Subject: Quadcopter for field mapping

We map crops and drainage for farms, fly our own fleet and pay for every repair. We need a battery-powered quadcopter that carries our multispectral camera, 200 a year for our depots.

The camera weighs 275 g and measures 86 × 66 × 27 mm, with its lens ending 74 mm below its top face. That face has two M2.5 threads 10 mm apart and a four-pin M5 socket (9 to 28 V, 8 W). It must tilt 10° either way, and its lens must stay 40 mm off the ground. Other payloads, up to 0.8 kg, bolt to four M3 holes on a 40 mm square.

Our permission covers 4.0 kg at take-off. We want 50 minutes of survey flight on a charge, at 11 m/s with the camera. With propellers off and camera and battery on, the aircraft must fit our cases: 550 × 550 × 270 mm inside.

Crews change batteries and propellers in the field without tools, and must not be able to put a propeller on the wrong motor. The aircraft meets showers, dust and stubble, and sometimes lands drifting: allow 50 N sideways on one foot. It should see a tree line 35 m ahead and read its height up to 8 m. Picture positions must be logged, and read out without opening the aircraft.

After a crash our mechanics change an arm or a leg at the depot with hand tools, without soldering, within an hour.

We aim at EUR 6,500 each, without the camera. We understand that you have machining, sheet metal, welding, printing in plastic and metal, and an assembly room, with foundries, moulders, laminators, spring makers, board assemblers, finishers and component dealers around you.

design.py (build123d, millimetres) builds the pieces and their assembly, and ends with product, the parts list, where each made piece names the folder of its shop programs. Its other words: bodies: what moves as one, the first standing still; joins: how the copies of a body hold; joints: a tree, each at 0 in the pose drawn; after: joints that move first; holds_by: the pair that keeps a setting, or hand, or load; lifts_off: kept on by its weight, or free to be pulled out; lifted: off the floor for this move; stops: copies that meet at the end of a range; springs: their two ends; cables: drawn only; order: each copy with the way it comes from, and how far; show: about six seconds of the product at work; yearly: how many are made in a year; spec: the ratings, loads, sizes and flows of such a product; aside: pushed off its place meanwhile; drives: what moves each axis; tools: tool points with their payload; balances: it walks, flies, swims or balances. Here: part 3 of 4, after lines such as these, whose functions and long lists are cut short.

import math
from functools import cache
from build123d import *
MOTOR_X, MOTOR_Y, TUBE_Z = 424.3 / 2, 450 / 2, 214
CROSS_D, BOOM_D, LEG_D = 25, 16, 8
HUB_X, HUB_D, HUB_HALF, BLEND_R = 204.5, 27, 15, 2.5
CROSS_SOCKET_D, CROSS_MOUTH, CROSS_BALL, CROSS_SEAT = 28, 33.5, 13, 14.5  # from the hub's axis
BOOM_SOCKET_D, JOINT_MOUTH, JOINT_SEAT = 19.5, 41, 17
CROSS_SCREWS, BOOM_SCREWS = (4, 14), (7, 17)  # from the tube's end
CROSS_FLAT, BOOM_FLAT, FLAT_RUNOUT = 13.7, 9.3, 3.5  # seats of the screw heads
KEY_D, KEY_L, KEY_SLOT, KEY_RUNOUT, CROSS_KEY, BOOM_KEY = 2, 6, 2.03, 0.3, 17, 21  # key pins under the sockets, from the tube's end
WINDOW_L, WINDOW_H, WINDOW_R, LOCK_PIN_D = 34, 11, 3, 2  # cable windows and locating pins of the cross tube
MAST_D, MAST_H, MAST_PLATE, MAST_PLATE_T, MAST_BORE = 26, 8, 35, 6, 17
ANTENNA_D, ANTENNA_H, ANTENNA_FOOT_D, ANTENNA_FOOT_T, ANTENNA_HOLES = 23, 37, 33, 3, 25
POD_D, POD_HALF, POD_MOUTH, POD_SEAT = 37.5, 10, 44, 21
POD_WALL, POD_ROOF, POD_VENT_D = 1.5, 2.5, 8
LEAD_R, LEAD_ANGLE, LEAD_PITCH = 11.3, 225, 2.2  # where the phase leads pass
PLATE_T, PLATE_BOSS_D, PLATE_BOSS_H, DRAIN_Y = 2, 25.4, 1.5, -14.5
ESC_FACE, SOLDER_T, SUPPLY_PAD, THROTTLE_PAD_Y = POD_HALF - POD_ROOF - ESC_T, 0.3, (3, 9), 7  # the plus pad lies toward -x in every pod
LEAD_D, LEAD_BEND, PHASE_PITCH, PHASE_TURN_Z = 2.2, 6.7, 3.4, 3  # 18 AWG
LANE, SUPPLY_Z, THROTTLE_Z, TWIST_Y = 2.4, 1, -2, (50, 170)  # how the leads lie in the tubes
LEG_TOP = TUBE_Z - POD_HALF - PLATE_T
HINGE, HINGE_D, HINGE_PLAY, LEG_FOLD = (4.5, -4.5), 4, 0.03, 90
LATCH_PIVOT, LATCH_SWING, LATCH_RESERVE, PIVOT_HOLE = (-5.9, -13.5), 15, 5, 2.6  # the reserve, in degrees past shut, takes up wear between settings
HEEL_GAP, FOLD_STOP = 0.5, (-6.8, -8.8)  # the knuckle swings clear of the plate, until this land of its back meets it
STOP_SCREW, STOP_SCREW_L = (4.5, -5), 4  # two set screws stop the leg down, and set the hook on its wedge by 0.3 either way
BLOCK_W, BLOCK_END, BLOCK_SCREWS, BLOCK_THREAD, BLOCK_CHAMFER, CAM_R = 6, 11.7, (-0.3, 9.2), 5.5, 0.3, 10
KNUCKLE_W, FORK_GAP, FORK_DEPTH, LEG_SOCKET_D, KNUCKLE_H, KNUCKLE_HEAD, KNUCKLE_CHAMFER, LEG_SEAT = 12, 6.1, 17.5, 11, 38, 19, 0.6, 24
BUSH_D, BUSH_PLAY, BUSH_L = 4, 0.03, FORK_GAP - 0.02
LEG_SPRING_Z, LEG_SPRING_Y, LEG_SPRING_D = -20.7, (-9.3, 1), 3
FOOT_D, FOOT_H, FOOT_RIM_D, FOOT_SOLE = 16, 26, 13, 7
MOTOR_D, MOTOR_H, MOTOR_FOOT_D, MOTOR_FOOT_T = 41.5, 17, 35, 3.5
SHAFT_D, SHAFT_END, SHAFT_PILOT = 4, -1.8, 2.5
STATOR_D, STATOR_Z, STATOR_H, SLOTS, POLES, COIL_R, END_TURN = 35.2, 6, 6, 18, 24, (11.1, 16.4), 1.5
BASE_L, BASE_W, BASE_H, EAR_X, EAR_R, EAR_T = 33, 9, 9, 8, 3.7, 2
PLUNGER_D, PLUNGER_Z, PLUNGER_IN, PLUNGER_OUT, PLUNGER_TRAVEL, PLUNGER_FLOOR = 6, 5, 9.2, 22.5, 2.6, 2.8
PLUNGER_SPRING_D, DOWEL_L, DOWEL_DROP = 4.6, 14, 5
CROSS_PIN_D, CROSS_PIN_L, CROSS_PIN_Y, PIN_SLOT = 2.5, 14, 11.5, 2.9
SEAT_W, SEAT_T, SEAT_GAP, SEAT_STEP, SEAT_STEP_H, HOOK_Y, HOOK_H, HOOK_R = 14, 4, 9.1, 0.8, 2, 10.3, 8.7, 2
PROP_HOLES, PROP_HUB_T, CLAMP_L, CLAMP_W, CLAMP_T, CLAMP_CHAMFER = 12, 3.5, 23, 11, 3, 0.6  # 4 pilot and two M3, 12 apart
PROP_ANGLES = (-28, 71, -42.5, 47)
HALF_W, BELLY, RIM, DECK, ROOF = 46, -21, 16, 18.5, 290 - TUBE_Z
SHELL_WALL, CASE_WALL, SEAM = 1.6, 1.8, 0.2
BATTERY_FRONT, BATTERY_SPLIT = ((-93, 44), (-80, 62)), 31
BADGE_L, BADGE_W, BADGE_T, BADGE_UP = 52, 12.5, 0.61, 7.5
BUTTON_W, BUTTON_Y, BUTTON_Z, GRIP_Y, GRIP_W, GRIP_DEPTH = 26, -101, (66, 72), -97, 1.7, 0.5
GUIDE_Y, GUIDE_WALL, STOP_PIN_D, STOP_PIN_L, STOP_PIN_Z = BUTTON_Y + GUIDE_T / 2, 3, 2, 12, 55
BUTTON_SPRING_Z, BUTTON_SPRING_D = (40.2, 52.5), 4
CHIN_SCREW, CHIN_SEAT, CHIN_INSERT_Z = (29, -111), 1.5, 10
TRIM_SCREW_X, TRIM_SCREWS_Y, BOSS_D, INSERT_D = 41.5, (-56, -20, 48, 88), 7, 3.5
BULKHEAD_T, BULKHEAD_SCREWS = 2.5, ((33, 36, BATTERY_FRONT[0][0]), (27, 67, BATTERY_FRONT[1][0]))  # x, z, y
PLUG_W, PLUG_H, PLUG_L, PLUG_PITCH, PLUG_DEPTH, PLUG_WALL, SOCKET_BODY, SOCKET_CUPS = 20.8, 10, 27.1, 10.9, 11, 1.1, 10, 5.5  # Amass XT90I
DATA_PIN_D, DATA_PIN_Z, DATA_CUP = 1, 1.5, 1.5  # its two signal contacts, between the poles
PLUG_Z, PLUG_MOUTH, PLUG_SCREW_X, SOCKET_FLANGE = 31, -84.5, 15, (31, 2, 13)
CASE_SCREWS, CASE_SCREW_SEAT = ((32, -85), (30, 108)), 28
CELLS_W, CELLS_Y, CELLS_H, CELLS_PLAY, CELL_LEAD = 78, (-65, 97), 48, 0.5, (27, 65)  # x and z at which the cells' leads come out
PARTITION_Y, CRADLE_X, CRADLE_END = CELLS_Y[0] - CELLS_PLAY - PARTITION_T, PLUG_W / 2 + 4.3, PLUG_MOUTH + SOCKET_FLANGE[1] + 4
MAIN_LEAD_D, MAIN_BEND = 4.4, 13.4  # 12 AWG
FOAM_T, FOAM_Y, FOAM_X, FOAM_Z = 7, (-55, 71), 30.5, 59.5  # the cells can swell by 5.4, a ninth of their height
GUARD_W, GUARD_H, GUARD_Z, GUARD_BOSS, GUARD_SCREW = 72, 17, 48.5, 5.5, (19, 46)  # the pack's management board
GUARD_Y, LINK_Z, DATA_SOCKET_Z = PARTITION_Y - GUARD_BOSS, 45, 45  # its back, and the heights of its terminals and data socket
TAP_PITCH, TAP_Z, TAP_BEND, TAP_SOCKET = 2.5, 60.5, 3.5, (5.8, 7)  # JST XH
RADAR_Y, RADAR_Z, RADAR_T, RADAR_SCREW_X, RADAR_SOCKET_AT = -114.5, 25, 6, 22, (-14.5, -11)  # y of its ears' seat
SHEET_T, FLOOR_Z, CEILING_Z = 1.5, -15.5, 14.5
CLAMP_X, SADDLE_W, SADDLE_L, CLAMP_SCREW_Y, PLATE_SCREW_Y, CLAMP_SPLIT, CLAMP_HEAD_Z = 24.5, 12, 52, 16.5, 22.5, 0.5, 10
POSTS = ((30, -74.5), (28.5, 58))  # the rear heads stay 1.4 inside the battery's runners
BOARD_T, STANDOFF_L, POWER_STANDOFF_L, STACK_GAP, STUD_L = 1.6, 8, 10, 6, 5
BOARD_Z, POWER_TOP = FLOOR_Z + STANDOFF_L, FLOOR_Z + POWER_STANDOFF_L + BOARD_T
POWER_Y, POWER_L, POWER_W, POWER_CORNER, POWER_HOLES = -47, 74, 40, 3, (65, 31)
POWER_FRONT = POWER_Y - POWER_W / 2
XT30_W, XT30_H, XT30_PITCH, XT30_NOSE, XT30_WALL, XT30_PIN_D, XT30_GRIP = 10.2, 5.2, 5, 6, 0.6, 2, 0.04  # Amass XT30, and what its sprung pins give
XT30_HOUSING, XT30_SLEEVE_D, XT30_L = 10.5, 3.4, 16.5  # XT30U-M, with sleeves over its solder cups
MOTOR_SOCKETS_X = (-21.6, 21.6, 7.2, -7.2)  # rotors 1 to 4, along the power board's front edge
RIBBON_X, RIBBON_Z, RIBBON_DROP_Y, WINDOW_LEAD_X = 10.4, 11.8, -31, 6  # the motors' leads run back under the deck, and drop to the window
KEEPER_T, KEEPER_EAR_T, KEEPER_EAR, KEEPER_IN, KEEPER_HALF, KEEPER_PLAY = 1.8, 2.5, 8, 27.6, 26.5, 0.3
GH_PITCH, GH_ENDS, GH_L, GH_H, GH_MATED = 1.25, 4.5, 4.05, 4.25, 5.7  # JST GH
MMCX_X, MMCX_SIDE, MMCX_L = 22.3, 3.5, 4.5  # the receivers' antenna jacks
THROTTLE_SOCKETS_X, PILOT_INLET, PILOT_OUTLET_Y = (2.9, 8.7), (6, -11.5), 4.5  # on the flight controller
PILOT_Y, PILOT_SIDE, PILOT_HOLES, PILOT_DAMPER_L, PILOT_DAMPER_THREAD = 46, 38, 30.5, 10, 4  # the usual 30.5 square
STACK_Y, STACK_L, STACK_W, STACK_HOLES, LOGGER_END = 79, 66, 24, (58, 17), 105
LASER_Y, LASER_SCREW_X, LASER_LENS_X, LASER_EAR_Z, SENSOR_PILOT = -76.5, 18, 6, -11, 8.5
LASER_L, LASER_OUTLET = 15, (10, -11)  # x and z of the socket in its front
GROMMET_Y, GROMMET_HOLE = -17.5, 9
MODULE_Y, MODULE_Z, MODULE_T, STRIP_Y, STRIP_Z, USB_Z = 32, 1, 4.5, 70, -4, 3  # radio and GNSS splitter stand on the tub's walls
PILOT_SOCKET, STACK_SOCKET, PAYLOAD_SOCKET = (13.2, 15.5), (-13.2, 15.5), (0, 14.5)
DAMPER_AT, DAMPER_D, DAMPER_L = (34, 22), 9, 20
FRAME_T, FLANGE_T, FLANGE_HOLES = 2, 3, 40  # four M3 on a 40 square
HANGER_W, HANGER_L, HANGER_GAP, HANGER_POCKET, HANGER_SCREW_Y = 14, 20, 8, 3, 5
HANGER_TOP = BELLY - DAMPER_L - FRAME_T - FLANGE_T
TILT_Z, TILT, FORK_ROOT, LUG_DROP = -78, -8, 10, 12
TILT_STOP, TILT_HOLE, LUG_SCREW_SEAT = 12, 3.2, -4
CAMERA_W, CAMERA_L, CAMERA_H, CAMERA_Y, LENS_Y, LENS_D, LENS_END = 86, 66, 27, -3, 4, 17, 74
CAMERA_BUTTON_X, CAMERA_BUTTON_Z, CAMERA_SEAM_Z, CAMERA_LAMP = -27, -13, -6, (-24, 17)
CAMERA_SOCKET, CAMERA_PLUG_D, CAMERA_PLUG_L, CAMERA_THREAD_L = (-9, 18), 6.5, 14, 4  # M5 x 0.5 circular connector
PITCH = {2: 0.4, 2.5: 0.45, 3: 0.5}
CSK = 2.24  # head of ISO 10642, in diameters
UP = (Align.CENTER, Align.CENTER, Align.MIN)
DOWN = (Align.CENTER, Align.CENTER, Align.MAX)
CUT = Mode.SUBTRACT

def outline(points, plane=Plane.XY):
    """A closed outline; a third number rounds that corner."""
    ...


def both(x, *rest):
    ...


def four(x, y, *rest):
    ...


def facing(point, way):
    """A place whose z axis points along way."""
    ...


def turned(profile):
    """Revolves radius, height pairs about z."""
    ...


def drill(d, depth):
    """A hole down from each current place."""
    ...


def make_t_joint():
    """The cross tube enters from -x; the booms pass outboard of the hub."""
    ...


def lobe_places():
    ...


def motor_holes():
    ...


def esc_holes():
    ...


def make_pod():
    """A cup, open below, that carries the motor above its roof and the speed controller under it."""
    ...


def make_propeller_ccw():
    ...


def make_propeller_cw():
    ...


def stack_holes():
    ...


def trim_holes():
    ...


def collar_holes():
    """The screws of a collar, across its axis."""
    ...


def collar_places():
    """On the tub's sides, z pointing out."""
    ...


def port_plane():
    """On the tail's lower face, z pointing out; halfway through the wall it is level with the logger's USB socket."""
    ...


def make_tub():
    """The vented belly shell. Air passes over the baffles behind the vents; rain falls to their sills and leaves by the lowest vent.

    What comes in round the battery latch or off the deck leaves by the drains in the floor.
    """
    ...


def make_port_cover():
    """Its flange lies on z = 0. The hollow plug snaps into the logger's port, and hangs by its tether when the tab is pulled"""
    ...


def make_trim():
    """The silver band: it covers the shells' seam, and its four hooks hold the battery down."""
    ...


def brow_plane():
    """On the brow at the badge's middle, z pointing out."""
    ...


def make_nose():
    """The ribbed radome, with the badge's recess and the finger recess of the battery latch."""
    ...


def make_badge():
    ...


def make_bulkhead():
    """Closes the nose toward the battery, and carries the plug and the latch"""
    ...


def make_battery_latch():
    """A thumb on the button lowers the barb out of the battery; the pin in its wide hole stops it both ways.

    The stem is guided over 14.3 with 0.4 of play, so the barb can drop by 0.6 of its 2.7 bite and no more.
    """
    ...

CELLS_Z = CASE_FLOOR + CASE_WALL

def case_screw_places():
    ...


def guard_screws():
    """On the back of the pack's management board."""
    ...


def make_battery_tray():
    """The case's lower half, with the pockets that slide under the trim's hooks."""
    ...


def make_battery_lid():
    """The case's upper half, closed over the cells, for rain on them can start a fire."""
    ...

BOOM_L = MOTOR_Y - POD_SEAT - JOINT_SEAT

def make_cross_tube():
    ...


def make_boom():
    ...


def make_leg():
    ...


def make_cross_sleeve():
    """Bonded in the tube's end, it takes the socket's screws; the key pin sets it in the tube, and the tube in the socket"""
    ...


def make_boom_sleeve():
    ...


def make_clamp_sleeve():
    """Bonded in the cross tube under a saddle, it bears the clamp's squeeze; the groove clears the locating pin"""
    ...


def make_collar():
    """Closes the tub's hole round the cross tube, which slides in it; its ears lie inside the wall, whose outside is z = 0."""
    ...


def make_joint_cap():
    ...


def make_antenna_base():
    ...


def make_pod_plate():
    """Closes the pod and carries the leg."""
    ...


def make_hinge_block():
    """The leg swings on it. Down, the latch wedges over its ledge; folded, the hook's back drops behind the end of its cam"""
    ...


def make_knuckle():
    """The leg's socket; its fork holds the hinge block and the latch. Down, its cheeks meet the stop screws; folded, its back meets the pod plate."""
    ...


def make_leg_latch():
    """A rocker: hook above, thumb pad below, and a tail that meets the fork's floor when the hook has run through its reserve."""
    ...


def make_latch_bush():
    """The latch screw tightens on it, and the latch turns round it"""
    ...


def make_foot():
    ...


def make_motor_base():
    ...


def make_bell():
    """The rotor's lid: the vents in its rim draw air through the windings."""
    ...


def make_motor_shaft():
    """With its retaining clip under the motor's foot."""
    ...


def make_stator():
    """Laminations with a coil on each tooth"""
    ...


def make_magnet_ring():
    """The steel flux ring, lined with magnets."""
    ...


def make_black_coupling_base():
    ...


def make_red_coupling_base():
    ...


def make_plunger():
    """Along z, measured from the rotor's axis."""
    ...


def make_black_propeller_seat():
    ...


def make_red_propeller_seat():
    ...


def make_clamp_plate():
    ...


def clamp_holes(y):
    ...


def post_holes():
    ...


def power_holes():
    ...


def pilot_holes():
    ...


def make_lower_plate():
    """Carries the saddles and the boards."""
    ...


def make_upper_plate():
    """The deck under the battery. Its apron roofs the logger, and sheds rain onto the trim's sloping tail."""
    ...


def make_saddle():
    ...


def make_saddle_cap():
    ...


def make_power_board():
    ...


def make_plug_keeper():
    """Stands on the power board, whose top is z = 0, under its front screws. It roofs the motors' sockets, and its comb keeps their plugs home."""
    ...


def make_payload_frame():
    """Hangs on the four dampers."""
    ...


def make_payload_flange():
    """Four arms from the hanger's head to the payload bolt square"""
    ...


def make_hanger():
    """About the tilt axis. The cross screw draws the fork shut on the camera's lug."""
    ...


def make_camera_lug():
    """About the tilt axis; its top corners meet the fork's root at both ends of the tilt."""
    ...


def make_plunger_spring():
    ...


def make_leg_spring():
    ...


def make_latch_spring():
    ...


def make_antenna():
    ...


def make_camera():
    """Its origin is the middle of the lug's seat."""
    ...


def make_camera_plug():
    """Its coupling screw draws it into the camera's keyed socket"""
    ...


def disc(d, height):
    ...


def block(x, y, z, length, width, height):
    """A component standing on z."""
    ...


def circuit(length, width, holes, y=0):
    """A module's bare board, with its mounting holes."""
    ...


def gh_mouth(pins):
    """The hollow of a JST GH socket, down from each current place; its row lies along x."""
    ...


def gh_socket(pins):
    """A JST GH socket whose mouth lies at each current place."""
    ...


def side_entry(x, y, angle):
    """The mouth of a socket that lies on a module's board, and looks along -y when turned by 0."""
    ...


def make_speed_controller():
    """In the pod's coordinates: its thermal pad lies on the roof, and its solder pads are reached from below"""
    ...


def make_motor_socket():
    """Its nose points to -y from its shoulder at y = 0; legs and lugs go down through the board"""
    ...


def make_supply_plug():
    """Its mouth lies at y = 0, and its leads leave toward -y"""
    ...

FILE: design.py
def make_flight_controller():
    """Four throttle sockets in front, the supply's behind them, two for the receivers on one side and the radio's on the other."""
    edge = PILOT_SIDE / 2
    with BuildPart() as pilot:
        circuit(PILOT_SIDE, PILOT_SIDE, (PILOT_HOLES, PILOT_HOLES))
        block(0, 2, BOARD_T, 20, 22, 5)
        with Locations(*[side_entry(x, -edge, 0) for half in THROTTLE_SOCKETS_X for x, in both(half)]):
            gh_socket(2)
        with Locations((*PILOT_INLET, BOARD_T + GH_L)):
            gh_socket(6)
        with Locations(*[side_entry(edge, y, 90) for y, in both(PILOT_OUTLET_Y)], side_entry(-edge, -PILOT_OUTLET_Y, -90)):
            gh_socket(4)
    return pilot.part


def stack_module(extra=0):
    """A board of the tail stack, with its shield."""
    circuit(STACK_L, STACK_W + extra, STACK_HOLES, extra / 2)
    block(0, 2.5, BOARD_T, 22, 15, 2.6)


def make_receiver():
    """The data socket lies in its end, between the standoffs; the antenna jack looks forward past the flight controller."""
    with BuildPart() as receiver:
        stack_module()
        with Locations(side_entry(STACK_L / 2, 0, 90)):
            gh_socket(4)
        with Locations(facing((MMCX_X, -STACK_W / 2, BOARD_T + MMCX_SIDE / 2), "-y")):
            Box(MMCX_SIDE, MMCX_SIDE, MMCX_L, align=DOWN)
            drill(2.4, MMCX_L - 1.5)
    return receiver.part


def make_logger():
    end = LOGGER_END - STACK_Y
    with BuildPart() as logger:
        stack_module(end - STACK_W / 2)
        with Locations(side_entry(STACK_SOCKET[0], -STACK_W / 2, 0)):
            gh_socket(4)
        block(19, 3, -STACK_GAP, 4, 14, 2 * STACK_GAP + BOARD_T)  # stacking header to both receivers
        block(-8, end - 2.5, BOARD_T, 7.5, 5, 2.6)
        block(6, end - 7, BOARD_T, 14, 14, 1.9)
    return logger.part


def make_radio():
    """Lies on z = 0."""
    with BuildPart() as radio:
        Box(24, 24, BOARD_T, align=UP)
        block(0, 0, BOARD_T, 22, 22, MODULE_T - BOARD_T)
    return radio.part


def make_splitter():
    """Lies on z = 0"""
    with BuildPart() as splitter:
        with BuildSketch():
            RectangleRounded(18, 20, 2)
        extrude(amount=MODULE_T)
    return splitter.part


def make_strip_antenna():
    with BuildPart() as strip:
        Box(10, 50, 0.6, align=UP)
    return strip.part


def make_radar():
    """Looks along -y; its ears bear on y = 0, and its socket is in its back."""
    with BuildPart() as radar:
        with BuildSketch(Plane.XZ.offset(-2)):
            RectangleRounded(37, 30, 3)
        extrude(amount=RADAR_T)
        with Locations((RADAR_SOCKET_AT[0], 2, RADAR_SOCKET_AT[1])):
            Box(6.4, 4, 4.3, mode=CUT)
        with BuildSketch(Plane.XZ):
            SlotCenterToCenter(2 * RADAR_SCREW_X, 6)
            with Locations(*both(RADAR_SCREW_X, 0)):
                Circle(1.25, mode=CUT)
        extrude(amount=-2)
    return radar.part


def make_rangefinder():
    """Its ears lie on z = 0, and it looks down."""
    floor = BELLY + SHELL_WALL + 0.2 - LASER_EAR_Z
    with BuildPart() as laser:
        block(0, 0, floor, 29, LASER_L, 13.5)
        with Locations(facing((LASER_OUTLET[0], -LASER_L / 2, LASER_OUTLET[1] - LASER_EAR_Z), "-y")):
            gh_mouth(4)
        with BuildSketch():
            SlotCenterToCenter(2 * LASER_SCREW_X, 6)
            with Locations(*both(LASER_SCREW_X, 0)):
                Circle(1.25, mode=CUT)
        extrude(amount=2)
        with Locations(*both(LASER_LENS_X, 0, floor)):
            Cylinder(4, SHELL_WALL + 0.2, align=DOWN)
    return laser.part


def xt90_section(inset_by):
    """One end is cut to a point, so the pair mates one way only."""
    w, h, cut = PLUG_W / 2 - inset_by, PLUG_H / 2 - inset_by, 2.6 - 0.6 * inset_by
    return outline([(w, -h, 0.8), (w, h, 0.8), (cut - w, h), (-w, h - cut), (-w, cut - h), (cut - w, -h)], Plane.XZ)


def make_battery_plug():
    """XT90 pins in their shroud, which points to +y; the flange bears on y = 0."""
    mouth = PLUG_MOUTH - BATTERY_FRONT[0][0] + BULKHEAD_T
    with BuildPart() as plug:
        extrude(xt90_section(0).moved(Pos(0, mouth)), PLUG_L, dir=(0, -1, 0))
        with BuildSketch(Plane.XZ):
            RectangleRounded(2 * PLUG_SCREW_X + 7, PLUG_H + 3, 3)
            with Locations(*both(PLUG_SCREW_X, 0)):
                Circle(2.5 / 2, mode=CUT)
        extrude(amount=3.5)
        extrude(xt90_section(PLUG_WALL).moved(Pos(0, mouth)), PLUG_DEPTH, dir=(0, -1, 0), mode=CUT)
        with Locations(*[facing(p, "+y") for p in both(PLUG_PITCH / 2, mouth - PLUG_DEPTH, 0)]):
            Cylinder(4.5 / 2, PLUG_DEPTH - 1.5, align=UP)
        with Locations(*[facing((0, mouth - PLUG_DEPTH, z), "+y") for z, in both(DATA_PIN_Z)]):
            Cylinder(DATA_PIN_D / 2, PLUG_DEPTH / 2, align=UP)
    return plug.part


def make_battery_socket():
    """Its nose enters the plug's shroud until its shoulder, at y = 0, meets the mouth."""
    (width, thick, height), nose = SOCKET_FLANGE, PLUG_DEPTH - 0.2
    with BuildPart() as female:
        extrude(xt90_section(PLUG_WALL + 0.1), nose, dir=(0, -1, 0))
        chamfer(female.edges().group_by(Axis.Y)[0], 0.6)
        extrude(xt90_section(0), SOCKET_BODY, dir=(0, 1, 0))
        block(0, thick + 0.5, -height / 2, width, thick, height)
        with Locations(*[facing(p, "+y") for p in both(PLUG_PITCH / 2, SOCKET_BODY, 0)]):
            Cylinder(3, SOCKET_CUPS, align=UP)
        with Locations(*[facing(p, "-y") for p in both(PLUG_PITCH / 2, -nose, 0)]):
            drill(4.55, nose)
        with Locations(*[facing((0, SOCKET_BODY, z), "+y") for z, in both(DATA_PIN_Z)]):
            Cylinder(0.75, DATA_CUP, align=UP)
        with Locations(*[facing((0, -nose, z), "-y") for z, in both(DATA_PIN_Z)]):
            drill(DATA_PIN_D + 0.05, PLUG_DEPTH / 2)
    return female.part


def make_cells():
    length = CELLS_Y[1] - CELLS_Y[0]
    with BuildPart() as cells:
        Box(CELLS_W, length, CELLS_H, align=UP)
        fillet(cells.edges().filter_by(Axis.Y), 5)
    return cells.part


def make_protection_board():
    """Its back lies on z = 0, with the links' terminals; in front are the cells' terminals, the sockets of taps and data, and the charge FETs."""
    with BuildPart() as board:
        with BuildSketch():
            RectangleRounded(GUARD_W, GUARD_H, 1)
            with Locations(*both(GUARD_SCREW[0], GUARD_SCREW[1] - GUARD_Z)):
                Circle(1.25, mode=CUT)
        extrude(amount=BOARD_T)
        for s in (1, -1):
            block(s * 17, 4, BOARD_T, 10, 6, 2.3)
            block(s * CELL_LEAD[0], CELL_LEAD[1] - MAIN_BEND - 2.5 - GUARD_Z, BOARD_T, 6, 5, 5.8)
            block(s * (PLUG_PITCH / 2 + 2 * MAIN_BEND), LINK_Z - 2.25 - GUARD_Z, -5, 6, 4.5, 5)
        block(0, TAP_Z - TAP_BEND - TAP_SOCKET[1] / 2 - GUARD_Z, BOARD_T, 8 * TAP_PITCH, TAP_SOCKET[1], TAP_SOCKET[0])
        with Locations((0, DATA_SOCKET_Z - GUARD_Z, BOARD_T + GH_L)):
            gh_socket(2)
    return board.part


def make_cell_pad():
    """Hangs from z = 0, at its free thickness."""
    with BuildPart() as pad:
        Box(FOAM_T, FOAM_Y[1] - FOAM_Y[0], FOAM_T, align=DOWN)
    return pad.part

def bobbin(d, length, thread):
    """A rubber mount with an M3 insert in each end, standing on z = 0."""
    with BuildPart() as mount:
        turned([(0, 0), (d / 2, 0), (d / 2, length / 5), (d / 2 - 0.6, length / 2, length), (d / 2, length * 4 / 5), (d / 2, length), (0, length)])
        with Locations(facing((0, 0, 0), "-z"), (0, 0, length)):
            drill(3, thread)
    return mount.part


def standoff(length, stud=0):
    """M3, 5 across flats, standing on z = 0; the stud points down."""
    with BuildPart() as post:
        with BuildSketch():
            RegularPolygon(2.5, 6, major_radius=False)
        extrude(amount=length)
        with Locations((0, 0, length)):
            drill(3, length - 1.5 if stud else length)
        if stud:
            Cylinder(1.5, stud, align=DOWN)
    return post.part


def make_window_edging():
    """Keeps the leads off the carbon edge of a cross tube's window; z counts from the tube's axis."""
    with BuildPart() as edging:
        with BuildSketch(Plane.XY.offset(CROSS_D / 2 + 0.5)):
            RectangleRounded(WINDOW_L - 0.06, WINDOW_H - 0.06, WINDOW_R)
            RectangleRounded(WINDOW_L - 1, WINDOW_H - 1, WINDOW_R - 0.5, mode=CUT)
        extrude(amount=-3.3)
    return edging.part


def make_grommet():
    """Sits in the tub's floor, whose underside is z = 0; it is slit, and goes round the camera's lead after the plug has passed."""
    r = GROMMET_HOLE / 2
    with BuildPart() as grommet:
        turned([(1.4, -1.2), (r + 1.3, -1.2, 0.8), (r + 1.3, 0), (r, 0), (r, SHELL_WALL), (r + 1.3, SHELL_WALL), (r + 1.3, SHELL_WALL + 1.2, 0.8), (1.4, SHELL_WALL + 1.2)])
    return grommet.part


# ================================================================ Standard parts
def hex_key(top, across_flats, depth):
    with BuildSketch(Plane.XY.offset(top)) as hexagon:
        RegularPolygon(across_flats / 2, 6, major_radius=False)
    extrude(hexagon.sketch, -depth, mode=CUT)


def shank(d, length):
    return [(0, -length), (0.38 * d, -length), (d / 2, 0.12 * d - length)]


def button_screw(d, length):
    """ISO 7380"""
    head, height, key = {2.5: (4.7, 1.4, 1.5), 3: (5.7, 1.65, 2)}[d]
    with BuildPart() as screw:
        with BuildSketch(Plane.XZ):
            with BuildLine():
                Polyline((0.2 * head + 0.1, height), (0, height), *shank(d, length), (d / 2, 0), (head / 2, 0), (head / 2, 0.15 * height))
                RadiusArc((head / 2, 0.15 * height), (0.2 * head + 0.1, height), -0.6 * head)
            make_face()
        revolve(axis=Axis.Z)
        hex_key(height, key, 0.65 * height)
    return screw.part


def cap_screw(d, length):
    """ISO 4762"""
    head, key = {2: (3.8, 1.5), 2.5: (4.5, 2), 3: (5.5, 2.5)}[d]
    with BuildPart() as screw:
        turned([*shank(d, length), (d / 2, 0), (head / 2, 0), (head / 2, 0.9 * d), (head / 2 - 0.08 * d, d), (0, d)])
        hex_key(d, key, 0.55 * d)
    return screw.part


def flat_screw(d, length):
    """ISO 10642"""
    with BuildPart() as screw:
        turned([*shank(d, length), (d / 2, (1 - CSK) * d / 2), (CSK * d / 2, 0), (0, 0)])
        hex_key(0, {2: 1.3, 2.5: 1.5, 3: 2}[d], 0.44 * d)
    return screw.part


def set_screw(length):
    """ISO 4026, M3"""
    with BuildPart() as screw:
        turned([(0, -length), (1, -length), (1.5, 0.5 - length), (1.5, -0.3), (1.2, 0), (0, 0)])
        hex_key(0, 1.5, 2)
    return screw.part


def tapping_screw(length):
    """2.2, pan head"""
    with BuildPart() as screw:
        turned([(0, -length), (0.2, -length), (1.1, 1.76 - length), (1.1, 0), (2.1, 0), (2.1, 1.06), (1.4, 1.83), (0, 1.83)])
    return screw.part


def dowel(d, length):
    """ISO 2338"""
    with BuildPart() as pin:
        Cylinder(d / 2, length, align=UP)
        chamfer(pin.edges().filter_by(GeomType.CIRCLE), d / 10)
    return pin.part


def make_insert():
    """Heat-set, M2.5 x 4"""
    with BuildPart() as insert:
        turned([(1.25, 0), (1.25, -4), (INSERT_D / 2, -4), (INSERT_D / 2, 0)])
    return insert.part


# ================================================================ Where everything sits
BODY = Pos(0, 0, TUBE_Z)
CORNERS = ((-1, -1), (1, -1), (1, 1), (-1, 1))  # rotors 1 to 4; the even ones turn anticlockwise
PODS = [Location((sx * MOTOR_X, sy * MOTOR_Y, TUBE_Z), (0, 0, 90 + 90 * sy)) for sx, sy in CORNERS]
PLATES = [pod * Pos(0, 0, -POD_HALF) for pod in PODS]
LEGS = [plate * Pos(0, 0, -PLATE_T) for plate in PLATES]
MOTORS = [pod * Pos(0, 0, POD_HALF) for pod in PODS]
ROTORS = [Location((sx * MOTOR_X, sy * MOTOR_Y, TUBE_Z + POD_HALF), (0, 0, angle)) for (sx, sy), angle in zip(CORNERS, PROP_ANGLES)]
COUPLINGS = [rotor * Pos(0, 0, MOTOR_H) for rotor in ROTORS]
SEATS = [coupling * Pos(0, 0, BASE_H) for coupling in COUPLINGS]
HUBS = [seat * Pos(0, 0, SEAT_T) for seat in SEATS]
PLUNGERS = [coupling * facing((0, 0, PLUNGER_Z), way) for coupling in COUPLINGS for way in ("+y", "-y")]
T_JOINTS = [BODY * Location((s * HUB_X, 0, 0), (0, 0, 90 - 90 * s)) for s in (-1, 1)]
BOOMS = [BODY * facing((sx * MOTOR_X, sy * JOINT_SEAT, 0), "+y" if sy > 0 else "-y") * Rot(0, 0, 90 - 90 * sy) for sx, sy in CORNERS]
BOOM_ENDS = [boom * end for boom in BOOMS for end in (Pos(), Location((0, 0, BOOM_L), (0, 180, 0)))]
CROSS_ENDS = [joint * facing((-CROSS_SEAT, 0, 0), "-x") * Rot(0, 0, 90) for joint in T_JOINTS]
COLLARS = [BODY * place for place in collar_places()]
MAST_TOP = T_JOINTS[0] * Pos(0, 0, HUB_HALF + MAST_H + MAST_PLATE_T)
CAMERA_AXIS = BODY * Location((0, 0, TILT_Z), (TILT, 0, 0))
STACK_Z = [BOARD_Z + k * (BOARD_T + STACK_GAP) for k in range(3)]
PILOT_Z = FLOOR_Z + PILOT_DAMPER_L
MOTOR_SOCKETS = [BODY * Pos(x, POWER_FRONT, POWER_TOP + XT30_H / 2) for x in MOTOR_SOCKETS_X]
WALL_X = HALF_W - SHELL_WALL


def aboard(points, z, way="+z"):
    """Places in the fuselage at one height."""
    return [BODY * facing((x, y, z), way) for x, y in points]


def socket_screws(ends, flat, heights):
    return [end * facing((s * flat, 0, z), "+x" if s > 0 else "-x") for end in ends for s in (1, -1) for z in heights]


def key_pins(ends, socket_d, height):
    return [end * facing((0, socket_d / 2 - 0.25, height), "-y") for end in ends]


def on_wall(side, y, z):
    """A place on the inside of the tub's wall."""
    return BODY * facing((side * WALL_X, y, z), "-x" if side > 0 else "+x")


BULKHEAD_HOLES = [BODY * facing((sx, y, z), "+y") for x, z, y in BULKHEAD_SCREWS for sx in (x, -x)]

if __name__ == "__main__":
    t_joint, pod, boom, boom_sleeve, cross_sleeve, collar = make_t_joint(), make_pod(), make_boom(), make_boom_sleeve(), make_cross_sleeve(), make_collar()
    pod_plate, esc, hinge_block, knuckle = make_pod_plate(), make_speed_controller(), make_hinge_block(), make_knuckle()
    leg_latch, latch_bush, leg, foot = make_leg_latch(), make_latch_bush(), make_leg(), make_foot()
    motor_base, stator, magnet_ring, bell, shaft = make_motor_base(), make_stator(), make_magnet_ring(), make_bell(), make_motor_shaft()
    black_base, red_base, black_seat, red_seat = make_black_coupling_base(), make_red_coupling_base(), make_black_propeller_seat(), make_red_propeller_seat()
    plunger, clamp_plate, clamp_sleeve, cell_pad = make_plunger(), make_clamp_plate(), make_clamp_sleeve(), make_cell_pad()
    motor_socket, supply_plug, stop_screw = make_motor_socket(), make_supply_plug(), set_screw(STOP_SCREW_L)
    propeller_cw, propeller_ccw, plunger_spring, leg_spring = make_propeller_cw(), make_propeller_ccw(), make_plunger_spring(), make_leg_spring()
    saddle, saddle_cap, receiver, strip, insert = make_saddle(), make_saddle_cap(), make_receiver(), make_strip_antenna(), make_insert()
    post, spacer, power_spacer, stack_spacer = standoff(CEILING_Z - FLOOR_Z), standoff(STANDOFF_L), standoff(POWER_STANDOFF_L), standoff(STACK_GAP, STUD_L)
    payload_damper, pilot_damper = bobbin(DAMPER_D, DAMPER_L, 6), bobbin(6.5, PILOT_DAMPER_L, PILOT_DAMPER_THREAD)
    m3x5, m3x6, m3x8, m3x10, m25x12 = button_screw(3, 5), button_screw(3, 6), button_screw(3, 8), button_screw(3, 10), button_screw(2.5, 12)
    m25x6, cap2x4, cap2x5, cap25x12, cap3x16 = button_screw(2.5, 6), cap_screw(2, 4), cap_screw(2, 5), cap_screw(2.5, 12), cap_screw(3, 16)
    flat2x6, flat25x6, flat25x8, flat3x8, flat3x10 = flat_screw(2, 6), flat_screw(2.5, 6), flat_screw(2.5, 8), flat_screw(3, 8), flat_screw(3, 10)
    flat3x6, tapping6, tapping9, edging = flat_screw(3, 6), tapping_screw(6.5), tapping_screw(9.5), make_window_edging()
    cross_pin, hub_dowel, lock_pin = dowel(CROSS_PIN_D, CROSS_PIN_L), dowel(SHAFT_D, DOWEL_L), dowel(LOCK_PIN_D, 4)
    key_pin, hinge_pin = dowel(KEY_D, KEY_L), dowel(HINGE_D, KNUCKLE_W)
    assembly = Compound(children=[
        BODY * make_tub(),  # Tub-1
        BODY * make_trim(),  # Trim-1
        BODY * make_nose(),  # Nose-1
        BODY * brow_plane().location * Pos(0, 0, -BADGE_T) * make_badge(),  # Badge-1
        BODY * make_bulkhead(),  # Bulkhead-1
        BODY * make_battery_latch(),  # Battery latch-1
        BODY * facing((0, BUTTON_Y - GUIDE_WALL, STOP_PIN_Z), "+y") * dowel(STOP_PIN_D, STOP_PIN_L),  # Latch pin-1
        BODY * Pos(0, GUIDE_Y, BUTTON_SPRING_Z[0]) * make_latch_spring(),  # Latch spring-1
        BODY * Pos(0, BATTERY_FRONT[0][0] - BULKHEAD_T, PLUG_Z) * make_battery_plug(),  # Battery plug-1
        *[BODY * facing(p, "+y") * flat25x6 for p in both(PLUG_SCREW_X, BATTERY_FRONT[0][0], PLUG_Z)],  # Plug screw
        *[place * flat25x8 for place in BULKHEAD_HOLES],  # Bulkhead screw
        *[place * Pos(0, 0, -BULKHEAD_T) * insert for place in BULKHEAD_HOLES],  # Nose insert
        *[place * insert for place in aboard(both(*CHIN_SCREW), CHIN_INSERT_Z, "-z")],  # Chin insert
        *[place * cap25x12 for place in aboard(both(*CHIN_SCREW), CHIN_SEAT, "-z")],  # Chin screw
        *[place * insert for place in aboard(trim_holes(), CEILING_Z)],  # Tub insert
        *[place * flat25x8 for place in aboard(trim_holes(), DECK)],  # Trim screw
        *[place * flat3x10 for place in aboard(both(*POSTS[0]), DECK - 0.1)],  # Foot screw
        BODY * Pos(0, RADAR_Y, RADAR_Z) * make_radar(),  # Radar-1
        *[BODY * facing(p, "+y") * tapping9 for p in both(RADAR_SCREW_X, RADAR_Y + 2, RADAR_Z)],  # Radar screw
        BODY * Pos(0, LASER_Y, LASER_EAR_Z) * make_rangefinder(),  # Rangefinder-1
        *[place * tapping9 for place in aboard(both(LASER_SCREW_X, LASER_Y), LASER_EAR_Z + 2)],  # Rangefinder screw
        BODY * Pos(0, GROMMET_Y, BELLY) * make_grommet(),  # Grommet-1
        BODY * port_plane().location * make_port_cover(),  # Port cover-1
        *[on_wall(s, STRIP_Y, STRIP_Z) * strip for s in (1, -1)],  # Radio antenna
        on_wall(-1, MODULE_Y, MODULE_Z) * make_radio(),  # Radio-1
        on_wall(1, MODULE_Y, MODULE_Z) * make_splitter(),  # Splitter-1

        BODY * make_battery_tray(),  # Battery tray-1
        BODY * make_battery_lid(),  # Battery lid-1
        BODY * Pos(0, sum(CELLS_Y) / 2, CELLS_Z) * make_cells(),  # Cells-1
        *[BODY * Pos(x, sum(FOAM_Y) / 2, ROOF - CASE_WALL) * cell_pad for x, in both(FOAM_X)],  # Top pad
        *[BODY * facing((s * (HALF_W - CASE_WALL), sum(FOAM_Y) / 2, FOAM_Z), "+x" if s > 0 else "-x") * cell_pad for s in (1, -1)],  # Side pad
        BODY * facing((0, GUARD_Y, GUARD_Z), "-y") * make_protection_board(),  # Protection board-1
        *[BODY * place * Pos(0, 0, BOARD_T) * tapping6 for place in guard_screws()],  # Protection screw
        BODY * Pos(0, PLUG_MOUTH, PLUG_Z) * make_battery_socket(),  # Battery socket-1
        *[place * tapping9 for place in aboard(case_screw_places(), CASE_SCREW_SEAT, "-z")],  # Case screw

        BODY * Pos(0, 0, FLOOR_Z - SHEET_T) * make_lower_plate(),  # Lower plate-1
        BODY * Pos(0, 0, CEILING_Z) * make_upper_plate(),  # Upper plate-1
        *[place * saddle for place in aboard(both(CLAMP_X, 0), 0)],  # Saddle
        *[place * saddle_cap for place in aboard(both(CLAMP_X, 0), 0)],  # Saddle cap
        *[place * lock_pin for place in aboard(both(CLAMP_X, 0), CEILING_Z - 4)],  # Locating pin
        *[place * cap3x16 for place in aboard(clamp_holes(CLAMP_SCREW_Y), CLAMP_HEAD_Z)],  # Clamp screw
        *[place * post for place in aboard(post_holes(), FLOOR_Z)],  # Post
        *[place * m3x6 for place in aboard([*clamp_holes(PLATE_SCREW_Y), *post_holes()], FLOOR_Z - SHEET_T, "-z")],  # Chassis screw
        *[place * m3x6 for place in aboard([*clamp_holes(PLATE_SCREW_Y), *both(*POSTS[1])], RIM)],  # Deck screw
        *[place * spacer for place in aboard(stack_holes(), FLOOR_Z)],  # Standoff
        *[place * power_spacer for place in aboard(power_holes(), FLOOR_Z)],  # Power standoff
        *[place * stack_spacer for z in STACK_Z[:2] for place in aboard(stack_holes(), z + BOARD_T)],  # Stack standoff
        *[place * pilot_damper for place in aboard(pilot_holes(), FLOOR_Z)],  # Controller damper
        *[place * m3x5 for place in aboard([*power_holes(), *pilot_holes(), *stack_holes()], FLOOR_Z - SHEET_T, "-z")],  # Standoff screw
        BODY * Pos(0, POWER_Y, POWER_TOP - BOARD_T) * make_power_board(),  # Power board-1
        *[place * motor_socket for place in MOTOR_SOCKETS],  # Motor socket
        *[place * supply_plug for place in MOTOR_SOCKETS],  # Supply plug
        BODY * Pos(0, 0, POWER_TOP) * make_plug_keeper(),  # Plug keeper-1
        *[place * m3x8 for place in aboard(power_holes()[1::2], POWER_TOP + KEEPER_EAR_T)],  # Keeper screw
        BODY * Pos(0, PILOT_Y, PILOT_Z) * make_flight_controller(),  # Flight controller-1
        *[BODY * Pos(0, STACK_Y, z) * receiver for z in STACK_Z[::2]],  # Receiver
        BODY * Pos(0, STACK_Y, STACK_Z[1]) * make_logger(),  # Logger-1
        *[place * m3x5 for place in aboard(power_holes()[0::2], POWER_TOP) + aboard(pilot_holes(), PILOT_Z + BOARD_T) + aboard(stack_holes(), STACK_Z[2] + BOARD_T)],  # Board screw

        BODY * make_cross_tube(),  # Cross tube-1
        *[BODY * facing((0, 0, 0), way) * edging for way in ("+y", "-y")],  # Window edging
        *[end * cross_sleeve for end in CROSS_ENDS],  # Cross sleeve
        *[place * key_pin for place in key_pins(CROSS_ENDS, CROSS_SOCKET_D, CROSS_KEY)],  # Cross key
        *[BODY * facing(p, "+x") * clamp_sleeve for p in both(CLAMP_X, 0, 0)],  # Clamp sleeve
        *[place * collar for place in COLLARS],  # Collar
        *[place * Pos(*p) * cap2x4 for place in COLLARS for p in collar_holes()],  # Collar screw
        *[place * t_joint for place in T_JOINTS],  # T-joint
        *[place * m3x6 for place in socket_screws(CROSS_ENDS, CROSS_FLAT, CROSS_SCREWS)],  # Cross screw
        T_JOINTS[1] * Pos(0, 0, HUB_HALF) * make_joint_cap(),  # Joint cap-1
        T_JOINTS[0] * Pos(0, 0, HUB_HALF) * make_antenna_base(),  # Antenna base-1
        MAST_TOP * make_antenna(),  # Antenna-1
        *[MAST_TOP * Pos(*p) * m25x6 for p in four(ANTENNA_HOLES / 2, ANTENNA_HOLES / 2, ANTENNA_FOOT_T - 1)],  # Antenna screw
        *[place * boom for place in BOOMS],  # Boom
        *[end * boom_sleeve for end in BOOM_ENDS],  # Boom sleeve
        *[place * key_pin for place in key_pins(BOOM_ENDS, BOOM_SOCKET_D, BOOM_KEY)],  # Boom key
        *[place * m3x6 for place in socket_screws(BOOM_ENDS, BOOM_FLAT, BOOM_SCREWS)],  # Boom screw

        *[place * pod for place in PODS],  # Pod
        *[place * pod_plate for place in PLATES],  # Pod plate
        *[place * facing((x, y, 0), "-z") * flat2x6 for place in LEGS for x, y in lobe_places()],  # Plate screw
        *[place * esc for place in PODS],  # Speed controller
        *[place * facing((x, y, ESC_FACE), "-z") * cap2x5 for place in PODS for x, y in esc_holes()],  # Controller screw
        *[place * hinge_block for place in LEGS],  # Hinge block
        *[place * Pos(0, y, PLATE_BOSS_H) * flat25x8 for place in PLATES for y in BLOCK_SCREWS],  # Block screw
        *[place * Pos(*p) * stop_screw for place in LEGS for p in both(*STOP_SCREW, STOP_SCREW_L - HEEL_GAP)],  # Stop screw
        *[place * knuckle for place in LEGS],  # Knuckle
        *[place * facing((-KNUCKLE_W / 2, *HINGE), "+x") * hinge_pin for place in LEGS],  # Hinge pin
        *[place * leg_latch for place in LEGS],  # Leg latch
        *[place * facing((-BUSH_L / 2, *LATCH_PIVOT), "+x") * latch_bush for place in LEGS],  # Latch bush
        *[place * facing((-KNUCKLE_W / 2, *LATCH_PIVOT), "-x") * m25x12 for place in LEGS],  # Latch screw
        *[place * facing((0, LEG_SPRING_Y[0], LEG_SPRING_Z), "+y") * leg_spring for place in LEGS],  # Leg spring
        *[place * Pos(0, 0, FOOT_SOLE - LEG_TOP) * leg for place in LEGS],  # Leg
        *[place * Pos(0, 0, -LEG_TOP) * foot for place in LEGS],  # Foot

        *[place * motor_base for place in MOTORS],  # Motor base
        *[place * facing((x, y, -POD_ROOF), "-z") * flat3x6 for place in MOTORS for x, y in motor_holes()],  # Motor screw
        *[place * stator for place in MOTORS],  # Stator
        *[place * shaft for place in ROTORS],  # Motor shaft
        *[place * bell for place in ROTORS],  # Bell
        *[place * magnet_ring for place in ROTORS],  # Magnet ring

        *[place * black_base for place in COUPLINGS[0::2]],  # Black coupling base
        *[place * red_base for place in COUPLINGS[1::2]],  # Red coupling base
        *[place * Pos(*p) * m3x6 for place in COUPLINGS for p in both(EAR_X, 0, EAR_T)],  # Ear screw
        *[place * plunger for place in PLUNGERS[0:2] + PLUNGERS[4:6]],  # Black plunger
        *[place * plunger for place in PLUNGERS[2:4] + PLUNGERS[6:8]],  # Red plunger
        *[place * facing((-CROSS_PIN_L / 2, 0, CROSS_PIN_Y), "+x") * cross_pin for place in PLUNGERS],  # Cross pin
        *[place * Pos(0, 0, PLUNGER_FLOOR) * plunger_spring for place in PLUNGERS],  # Plunger spring
        *[place * black_seat for place in SEATS[0::2]],  # Black propeller seat
        *[place * red_seat for place in SEATS[1::2]],  # Red propeller seat
        *[place * Pos(0, 0, -DOWEL_DROP) * hub_dowel for place in SEATS],  # Hub dowel
        *[place * propeller_cw for place in HUBS[0::2]],  # Propeller CW
        *[place * propeller_ccw for place in HUBS[1::2]],  # Propeller CCW
        *[place * Pos(0, 0, PROP_HUB_T) * clamp_plate for place in HUBS],  # Clamp plate
        *[place * Pos(*p) * flat3x10 for place in HUBS for p in both(PROP_HOLES / 2, 0, PROP_HUB_T + CLAMP_T)],  # Propeller screw

        *[place * payload_damper for place in aboard(four(*DAMPER_AT), BELLY - DAMPER_L)],  # Payload damper
        *[place * m3x10 for place in aboard(four(*DAMPER_AT), FLOOR_Z)],  # Belly screw
        BODY * Pos(0, 0, HANGER_TOP + FLANGE_T) * make_payload_frame(),  # Payload frame-1
        *[place * m3x6 for place in aboard(four(*DAMPER_AT), HANGER_TOP + FLANGE_T, "-z")],  # Frame screw
        BODY * Pos(0, 0, HANGER_TOP) * make_payload_flange(),  # Payload flange-1
        *[place * m3x5 for place in aboard(four(FLANGE_HOLES / 2, FLANGE_HOLES / 2), BELLY - DAMPER_L)],  # Flange screw
        BODY * Pos(0, 0, TILT_Z) * make_hanger(),  # Hanger-1
        *[place * flat3x8 for place in aboard([(0, y) for y, in both(HANGER_SCREW_Y)], HANGER_TOP + FLANGE_T)],  # Hanger screw
        BODY * facing((HANGER_W / 2, 0, TILT_Z), "+x") * button_screw(3, 14),  # Tilt screw-1
        CAMERA_AXIS * make_camera_lug(),  # Camera lug-1
        *[CAMERA_AXIS * Pos(0, y, LUG_SCREW_SEAT) * cap25x12 for y, in both(HANGER_SCREW_Y)],  # Lug screw
        CAMERA_AXIS * Pos(0, 0, -LUG_DROP) * make_camera(),  # Camera-1
        CAMERA_AXIS * facing((CAMERA_BUTTON_X, CAMERA_Y - CAMERA_L / 2 + 2, CAMERA_BUTTON_Z - LUG_DROP), "-y") * disc(5.6, 2.6),  # Camera button-1
        CAMERA_AXIS * Pos(*CAMERA_SOCKET, -LUG_DROP) * make_camera_plug(),  # Camera plug-1
    ])


# ================================================================ The product
X, Y, Z = [1, 0, 0], [0, 1, 0], [0, 0, 1]
BACK_X, BACK_Y, BACK_Z = [-1, 0, 0], [0, -1, 0], [0, 0, -1]
RED, BLACK, SHELL = "#c8202c anodised aluminium", "#1c1c1e anodised aluminium", "#3a3b3e paint"


def at(place, x=0, y=0, z=0):
    return [round(v, 3) for v in (place * Pos(x, y, z)).position]


def way(place, x=0, y=0, z=0):
    return [round(v, 5) for v in ((place * Pos(x, y, z)).position - place.position).normalized()]


def copies(name, count, group=0):
    """The names of one group of copies, in groups of count."""
    return [f"{name}-{group * count + k + 1}" for k in range(count)]


def coloured(name, k, count=1):
    """The copies of a coupling's piece on rotor k, which is red or black by its hand."""
    return copies(("Red " if k % 2 else "Black ") + name, count, k // 2)


def propeller_name(k):
    return f"Propeller {'CCW' if k % 2 else 'CW'}-{k // 2 + 1}"


def made(folder, material, finish, **more):
    return {"folder": folder, "material": material, "finish": finish, **more}


def unit(name, finish, material, grams, *threads):
    return {"bought": name, "finish": finish, "material": material, "grams": grams, **({"threads": list(threads)} if threads else {})}


def thread(d, start, end, male=False, pitch=None):
    return {"male": male, "d": d, "pitch": pitch or PITCH[d], "from": list(start), "to": list(end)}


def put(names, side, travel=30, **more):
    return {"put": [names] if isinstance(names, str) else names, "from": side, "travel": travel, **more}


def group(name, first, *steps):
    return {"group": name, "steps": [{"put": [first] if isinstance(first, str) else first}, *steps]}


def moved(names, *path):
    """A step with several straight moves, from its place outward."""
    return {"put": [names] if isinstance(names, str) else names, "path": [list(move) for move in path]}


def corner_steps(k):
    """Builds motor, pod, leg and boom of one corner aside."""
    n, pod, inboard = k + 1, PODS[k], way(PODS[k], y=1)
    outboard, side, other = way(pod, y=-1), way(pod, x=1), way(pod, x=-1)
    plungers = []
    for j in (0, 1):
        place = PLUNGERS[2 * k + j]
        plungers += [put(f"Plunger spring-{2 * k + j + 1}", way(place, z=1)), put(coloured("plunger", k, 2)[j], way(place, z=1)), put(f"Cross pin-{2 * k + j + 1}", way(place, x=1))]
    return [
        group(f"coupling {n}", coloured("coupling base", k)[0], *plungers),
        group(f"motor {n}", [f"{name}-{n}" for name in MOTOR_PARTS], put(f"@coupling {n}", Z), put(copies("Ear screw", 2, k), Z)),
        group(f"leg latch {n}", f"Leg latch-{n}", put(f"Latch bush-{n}", side)),
        group(f"leg {n}", f"Knuckle-{n}", put(f"Leg-{n}", BACK_Z), put(f"Foot-{n}", BACK_Z), put(f"Leg spring-{n}", outboard), put(f"@leg latch {n}", outboard),
              put(f"Latch screw-{n}", other)),
        group(f"pod plate {n}", f"Pod plate-{n}", put(f"Hinge block-{n}", BACK_Z), put(copies("Block screw", 2, k), Z), put(f"@leg {n}", outboard, 40), put(f"Hinge pin-{n}", side),
              put(copies("Stop screw", 2, k), Z)),
        group(f"boom {n}", f"Boom-{n}", put(f"Boom sleeve-{2 * n - 1}", inboard), put(f"Boom sleeve-{2 * n}", outboard), put(copies("Boom key", 2, k), BACK_Z)),
        group(f"arm {n}", f"Pod-{n}", put(f"@motor {n}", Z), put(copies("Motor screw", 4, k), BACK_Z), put(f"Speed controller-{n}", BACK_Z),
              put(copies("Controller screw", 2, k), BACK_Z), put(f"@boom {n}", inboard), *boom_screw_steps(2 * k + 1),
              put(f"@pod plate {n}", BACK_Z), put(copies("Plate screw", 4, k), BACK_Z)),
        group(f"propeller {n}", coloured("propeller seat", k)[0], put(f"Hub dowel-{n}", Z), put(propeller_name(k), Z), put(f"Clamp plate-{n}", Z),
              put(copies("Propeller screw", 2, k), Z))]


def arm_steps(k):
    """The arm's leads go ahead of it, through T-joint and cross tube, and are plugged into the power board."""
    return [put(f"@arm {k + 1}", way(PODS[k], y=-1)), *boom_screw_steps(2 * k), moved(f"Supply plug-{k + 1}", (0, -XT30_NOSE - 1, 0), (0, 0, 30))]


def boom_screw_steps(end):
    return [put(copies("Boom screw", 2, 2 * end + j), way(BOOM_ENDS[end], x=s)) for j, s in enumerate((1, -1))]


def squeezed(k):
    """Both plungers of a coupling, pressed in."""
    return {name: [PLUNGER_TRAVEL * v for v in way(PLUNGERS[2 * k + j], z=-1)]
            for j in (0, 1) for name in (coloured("plunger", k, 2)[j], f"Cross pin-{2 * k + j + 1}")}


def cable(d, finish, place, *run, body="frame", last=None):
    """A lead through points and directions, given in the frame of place."""
    through = [[body, at(place, *point), way(place, *heading)] for point, heading in run]
    through[-1][0] = last or body
    return {"d": d, "finish": finish, "through": through}


def harness(*run, colours=("red", "yellow", "green", "black")):
    """Wires side by side, at the pitch of a JST GH plug."""
    return [cable(1, f"{colour} rubber", BODY * Pos(GH_PITCH * (k - (len(colours) - 1) / 2), 0, 0), *run) for k, colour in enumerate(colours)]


def arm_run(sx, sy, start_x, lane, z, offset, bend):
    """From the cross tube's window along a lane, round the T-joint, and into the boom."""
    x = sx * MOTOR_X + offset
    return [((start_x + sx * bend, lane, z), (sx, 0, 0)), ((sx * HUB_X / 2, lane, z), (sx, 0, 0)), ((x - sx * bend, lane, z), (sx, 0, 0)),
            ((x, lane + sy * bend, z), (0, sy, 0)), ((x, sy * TWIST_Y[0], z), (0, sy, 0))]

def twist(sx, sy, offset, quarters):
    """One lead of a pair that is twisted in the boom by so many quarter turns."""
    step, run = (TWIST_Y[1] - TWIST_Y[0]) / quarters, []
    for k in range(1, quarters + 1):
        cos, sin, rate = math.cos(k * math.pi / 2), math.sin(k * math.pi / 2), offset * math.pi / 2 * (k < quarters)
        run.append(((sx * MOTOR_X + offset * cos, sy * (TWIST_Y[0] + k * step), SUPPLY_Z + offset * sin), (-rate * sin, sy * step, rate * cos)))
    return run


def supply_lead(k, pole):
    """From a pole of rotor k's XT30 to its pad on the speed controller; pole is -1 for plus, which lies toward -x in the plug and in the pod."""
    (sx, sy), pole_x, bend = CORNERS[k], MOTOR_SOCKETS_X[k] + pole * XT30_PITCH / 2, LEAD_BEND + 0.7
    outer = pole == sx
    slot, tail_y, plug_z = outer + 2 * (sy < 0), POWER_FRONT - XT30_L, POWER_TOP + XT30_H / 2
    ribbon_x, window_x, lane = sx * (RIBBON_X + slot * LANE), sx * (WINDOW_LEAD_X + slot * LANE), (1.5 - slot) * LANE
    turn = Vector(ribbon_x - pole_x, 0, RIBBON_Z - plug_z)
    in_joint, in_pod = sx * sy * (outer - 0.5) * LANE, -sy * pole * LANE / 2
    pad_x, pad_z = sx * MOTOR_X - sy * pole * SUPPLY_PAD[0], ESC_FACE - SOLDER_T - LEAD_D / 2
    return cable(LEAD_D, "red rubber" if pole < 0 else "black rubber", BODY, ((pole_x, tail_y, plug_z), BACK_Y),
                 ((pole_x + turn.X / 2, tail_y - turn.length / 2, plug_z + turn.Z / 2), tuple(turn)), ((ribbon_x, tail_y, RIBBON_Z), Y), ((ribbon_x, RIBBON_DROP_Y, RIBBON_Z), Y),
                 (((ribbon_x + window_x) / 2, RIBBON_DROP_Y + 9, (RIBBON_Z + SUPPLY_Z) / 2), (window_x - ribbon_x, 5.2, SUPPLY_Z - RIBBON_Z)),
                 ((window_x, RIBBON_DROP_Y + 18, SUPPLY_Z), Y), ((window_x, lane - bend, SUPPLY_Z), Y),
                 *arm_run(sx, sy, window_x, lane, SUPPLY_Z, in_joint, bend), *twist(sx, sy, in_joint, 4 if in_joint * in_pod > 0 else 2),
                 ((sx * MOTOR_X + in_pod, sy * (MOTOR_Y - POD_SEAT - 1), SUPPLY_Z), (0, sy, 0)), ((pad_x, sy * (MOTOR_Y - SUPPLY_PAD[1]), pad_z), (0, sy, 0)))


def motor_cables(k):
    """Supply pair and throttle lead of one speed controller, and the three phases of its motor."""
    (sx, sy), leads, along = CORNERS[k], [supply_lead(k, -1), supply_lead(k, 1)], (0, CORNERS[k][1], 0)
    x, lane, rise = sx * THROTTLE_SOCKETS_X[sy > 0], sy, ESC_FACE - SOLDER_T - THROTTLE_Z
    leads.append(cable(1.5, "white rubber", BODY, ((x, PILOT_Y - PILOT_SIDE / 2 + 3, PILOT_Z + BOARD_T + GH_H / 2), BACK_Y), ((x, lane + 5, THROTTLE_Z), BACK_Y),
                       *arm_run(sx, sy, x, lane, THROTTLE_Z, 0, 5), ((sx * MOTOR_X, sy * sum(TWIST_Y) / 2, THROTTLE_Z - 2), along),
                       ((sx * MOTOR_X, sy * TWIST_Y[1], THROTTLE_Z), along), ((sx * MOTOR_X, sy * (MOTOR_Y - THROTTLE_PAD_Y - rise), THROTTLE_Z), along),
                       ((sx * MOTOR_X, sy * (MOTOR_Y - THROTTLE_PAD_Y), THROTTLE_Z + rise), Z)))
    for j in (-1, 0, 1):
        leads.append(cable(LEAD_D, "black rubber", PODS[k] * Rot(0, 0, LEAD_ANGLE), ((LEAD_R, j * LEAD_PITCH, POD_HALF + STATOR_Z - END_TURN), BACK_Z),
                           ((LEAD_R, j * LEAD_PITCH, PHASE_TURN_Z), BACK_Z),
                           ((LEAD_R - LEAD_BEND, j * (LEAD_PITCH + PHASE_PITCH) / 2, PHASE_TURN_Z - LEAD_BEND), (-2 * LEAD_BEND, j * (PHASE_PITCH - LEAD_PITCH), 0)),
                           ((LEAD_R - 2 * LEAD_BEND, j * PHASE_PITCH, PHASE_TURN_Z), Z), ((LEAD_R - 2 * LEAD_BEND, j * PHASE_PITCH, ESC_FACE - SOLDER_T), Z)))
    return leads


def battery_cables():
    """Inside the case: the cells' two leads and seven taps to the board, and from it two links and the data pair, whose loops let the socket float."""
    front, link_y, data_y, leads = GUARD_Y - BOARD_T, (GUARD_Y + PARTITION_Y) / 2, PLUG_MOUTH + SOCKET_BODY + DATA_CUP, []
    for s, colour, data_colour in ((1, "red rubber", "yellow rubber"), (-1, "black rubber", "green rubber")):
        tab_x, tab_z, cup_x = s * CELL_LEAD[0], CELL_LEAD[1], s * PLUG_PITCH / 2
        data_x, pin_z, low, mouth = s * GH_PITCH / 2, PLUG_Z + s * DATA_PIN_Z, PLUG_Z + DATA_PIN_Z + 6, front - GH_MATED
        leads += [cable(MAIN_LEAD_D, colour, BODY, ((tab_x, CELLS_Y[0], tab_z), BACK_Y), ((tab_x, CELLS_Y[0] - MAIN_BEND, tab_z - MAIN_BEND), BACK_Z), body="battery"),
                  cable(MAIN_LEAD_D, colour, BODY, ((cup_x + 2 * s * MAIN_BEND, link_y, LINK_Z), Z), ((cup_x + s * MAIN_BEND, link_y, LINK_Z + MAIN_BEND), (-s, 0, 0)),
                        ((cup_x, link_y, LINK_Z), BACK_Z), ((cup_x, link_y, PLUG_Z + 3), BACK_Z), body="battery"),
                  cable(1, data_colour, BODY, ((0, data_y, pin_z), Y), ((data_x / 2, data_y + (low - pin_z) / 2, (low + pin_z) / 2), (data_x, 0, low - pin_z)),
                        ((data_x, data_y, low), BACK_Y), ((data_x, mouth, low), BACK_Y), ((data_x, mouth - (DATA_SOCKET_Z - low) / 2, (DATA_SOCKET_Z + low) / 2), Z),
                        ((data_x, mouth, DATA_SOCKET_Z), Y), ((data_x, front - 1, DATA_SOCKET_Z), Y), body="battery")]
    for k in range(7):
        x, y = (k - 3) * TAP_PITCH, front - TAP_SOCKET[0] / 2
        leads.append(cable(1, "black rubber" if k == 0 else "red rubber" if k == 6 else "white rubber", BODY, ((x, CELLS_Y[0], TAP_Z), BACK_Y), ((x, y + TAP_BEND, TAP_Z), BACK_Y),
                           ((x, y, TAP_Z - TAP_BEND), BACK_Z), body="battery"))
    return leads


def plugged(place, way_y, bend):
    """Up out of a socket on the power board, and over toward y."""
    x, y, z = place[0], POWER_Y + place[1], POWER_TOP + GH_MATED
    return [((x, y, POWER_TOP), Z), ((x, y, z), Z), ((x, y + way_y * bend, z + bend), (0, way_y, 0))]


def under_tube(place):
    """From a socket at the power board's rear edge, under the cross tube, and up behind it."""
    x, bend, z, low, rise_y = place[0], 3.5, POWER_TOP + GH_MATED, FLOOR_Z + 1.3, 20
    y = POWER_Y + place[1] + 2 * bend
    return [*plugged(place, 1, bend), ((x, y, z), BACK_Z), ((x, y, low + bend), BACK_Z), ((x, y + bend, low), Y), ((x, rise_y - bend, low), Y), ((x, rise_y, low + bend), Z),
            ((x, rise_y, z), Z), ((x, rise_y + bend, z + bend), Y)]
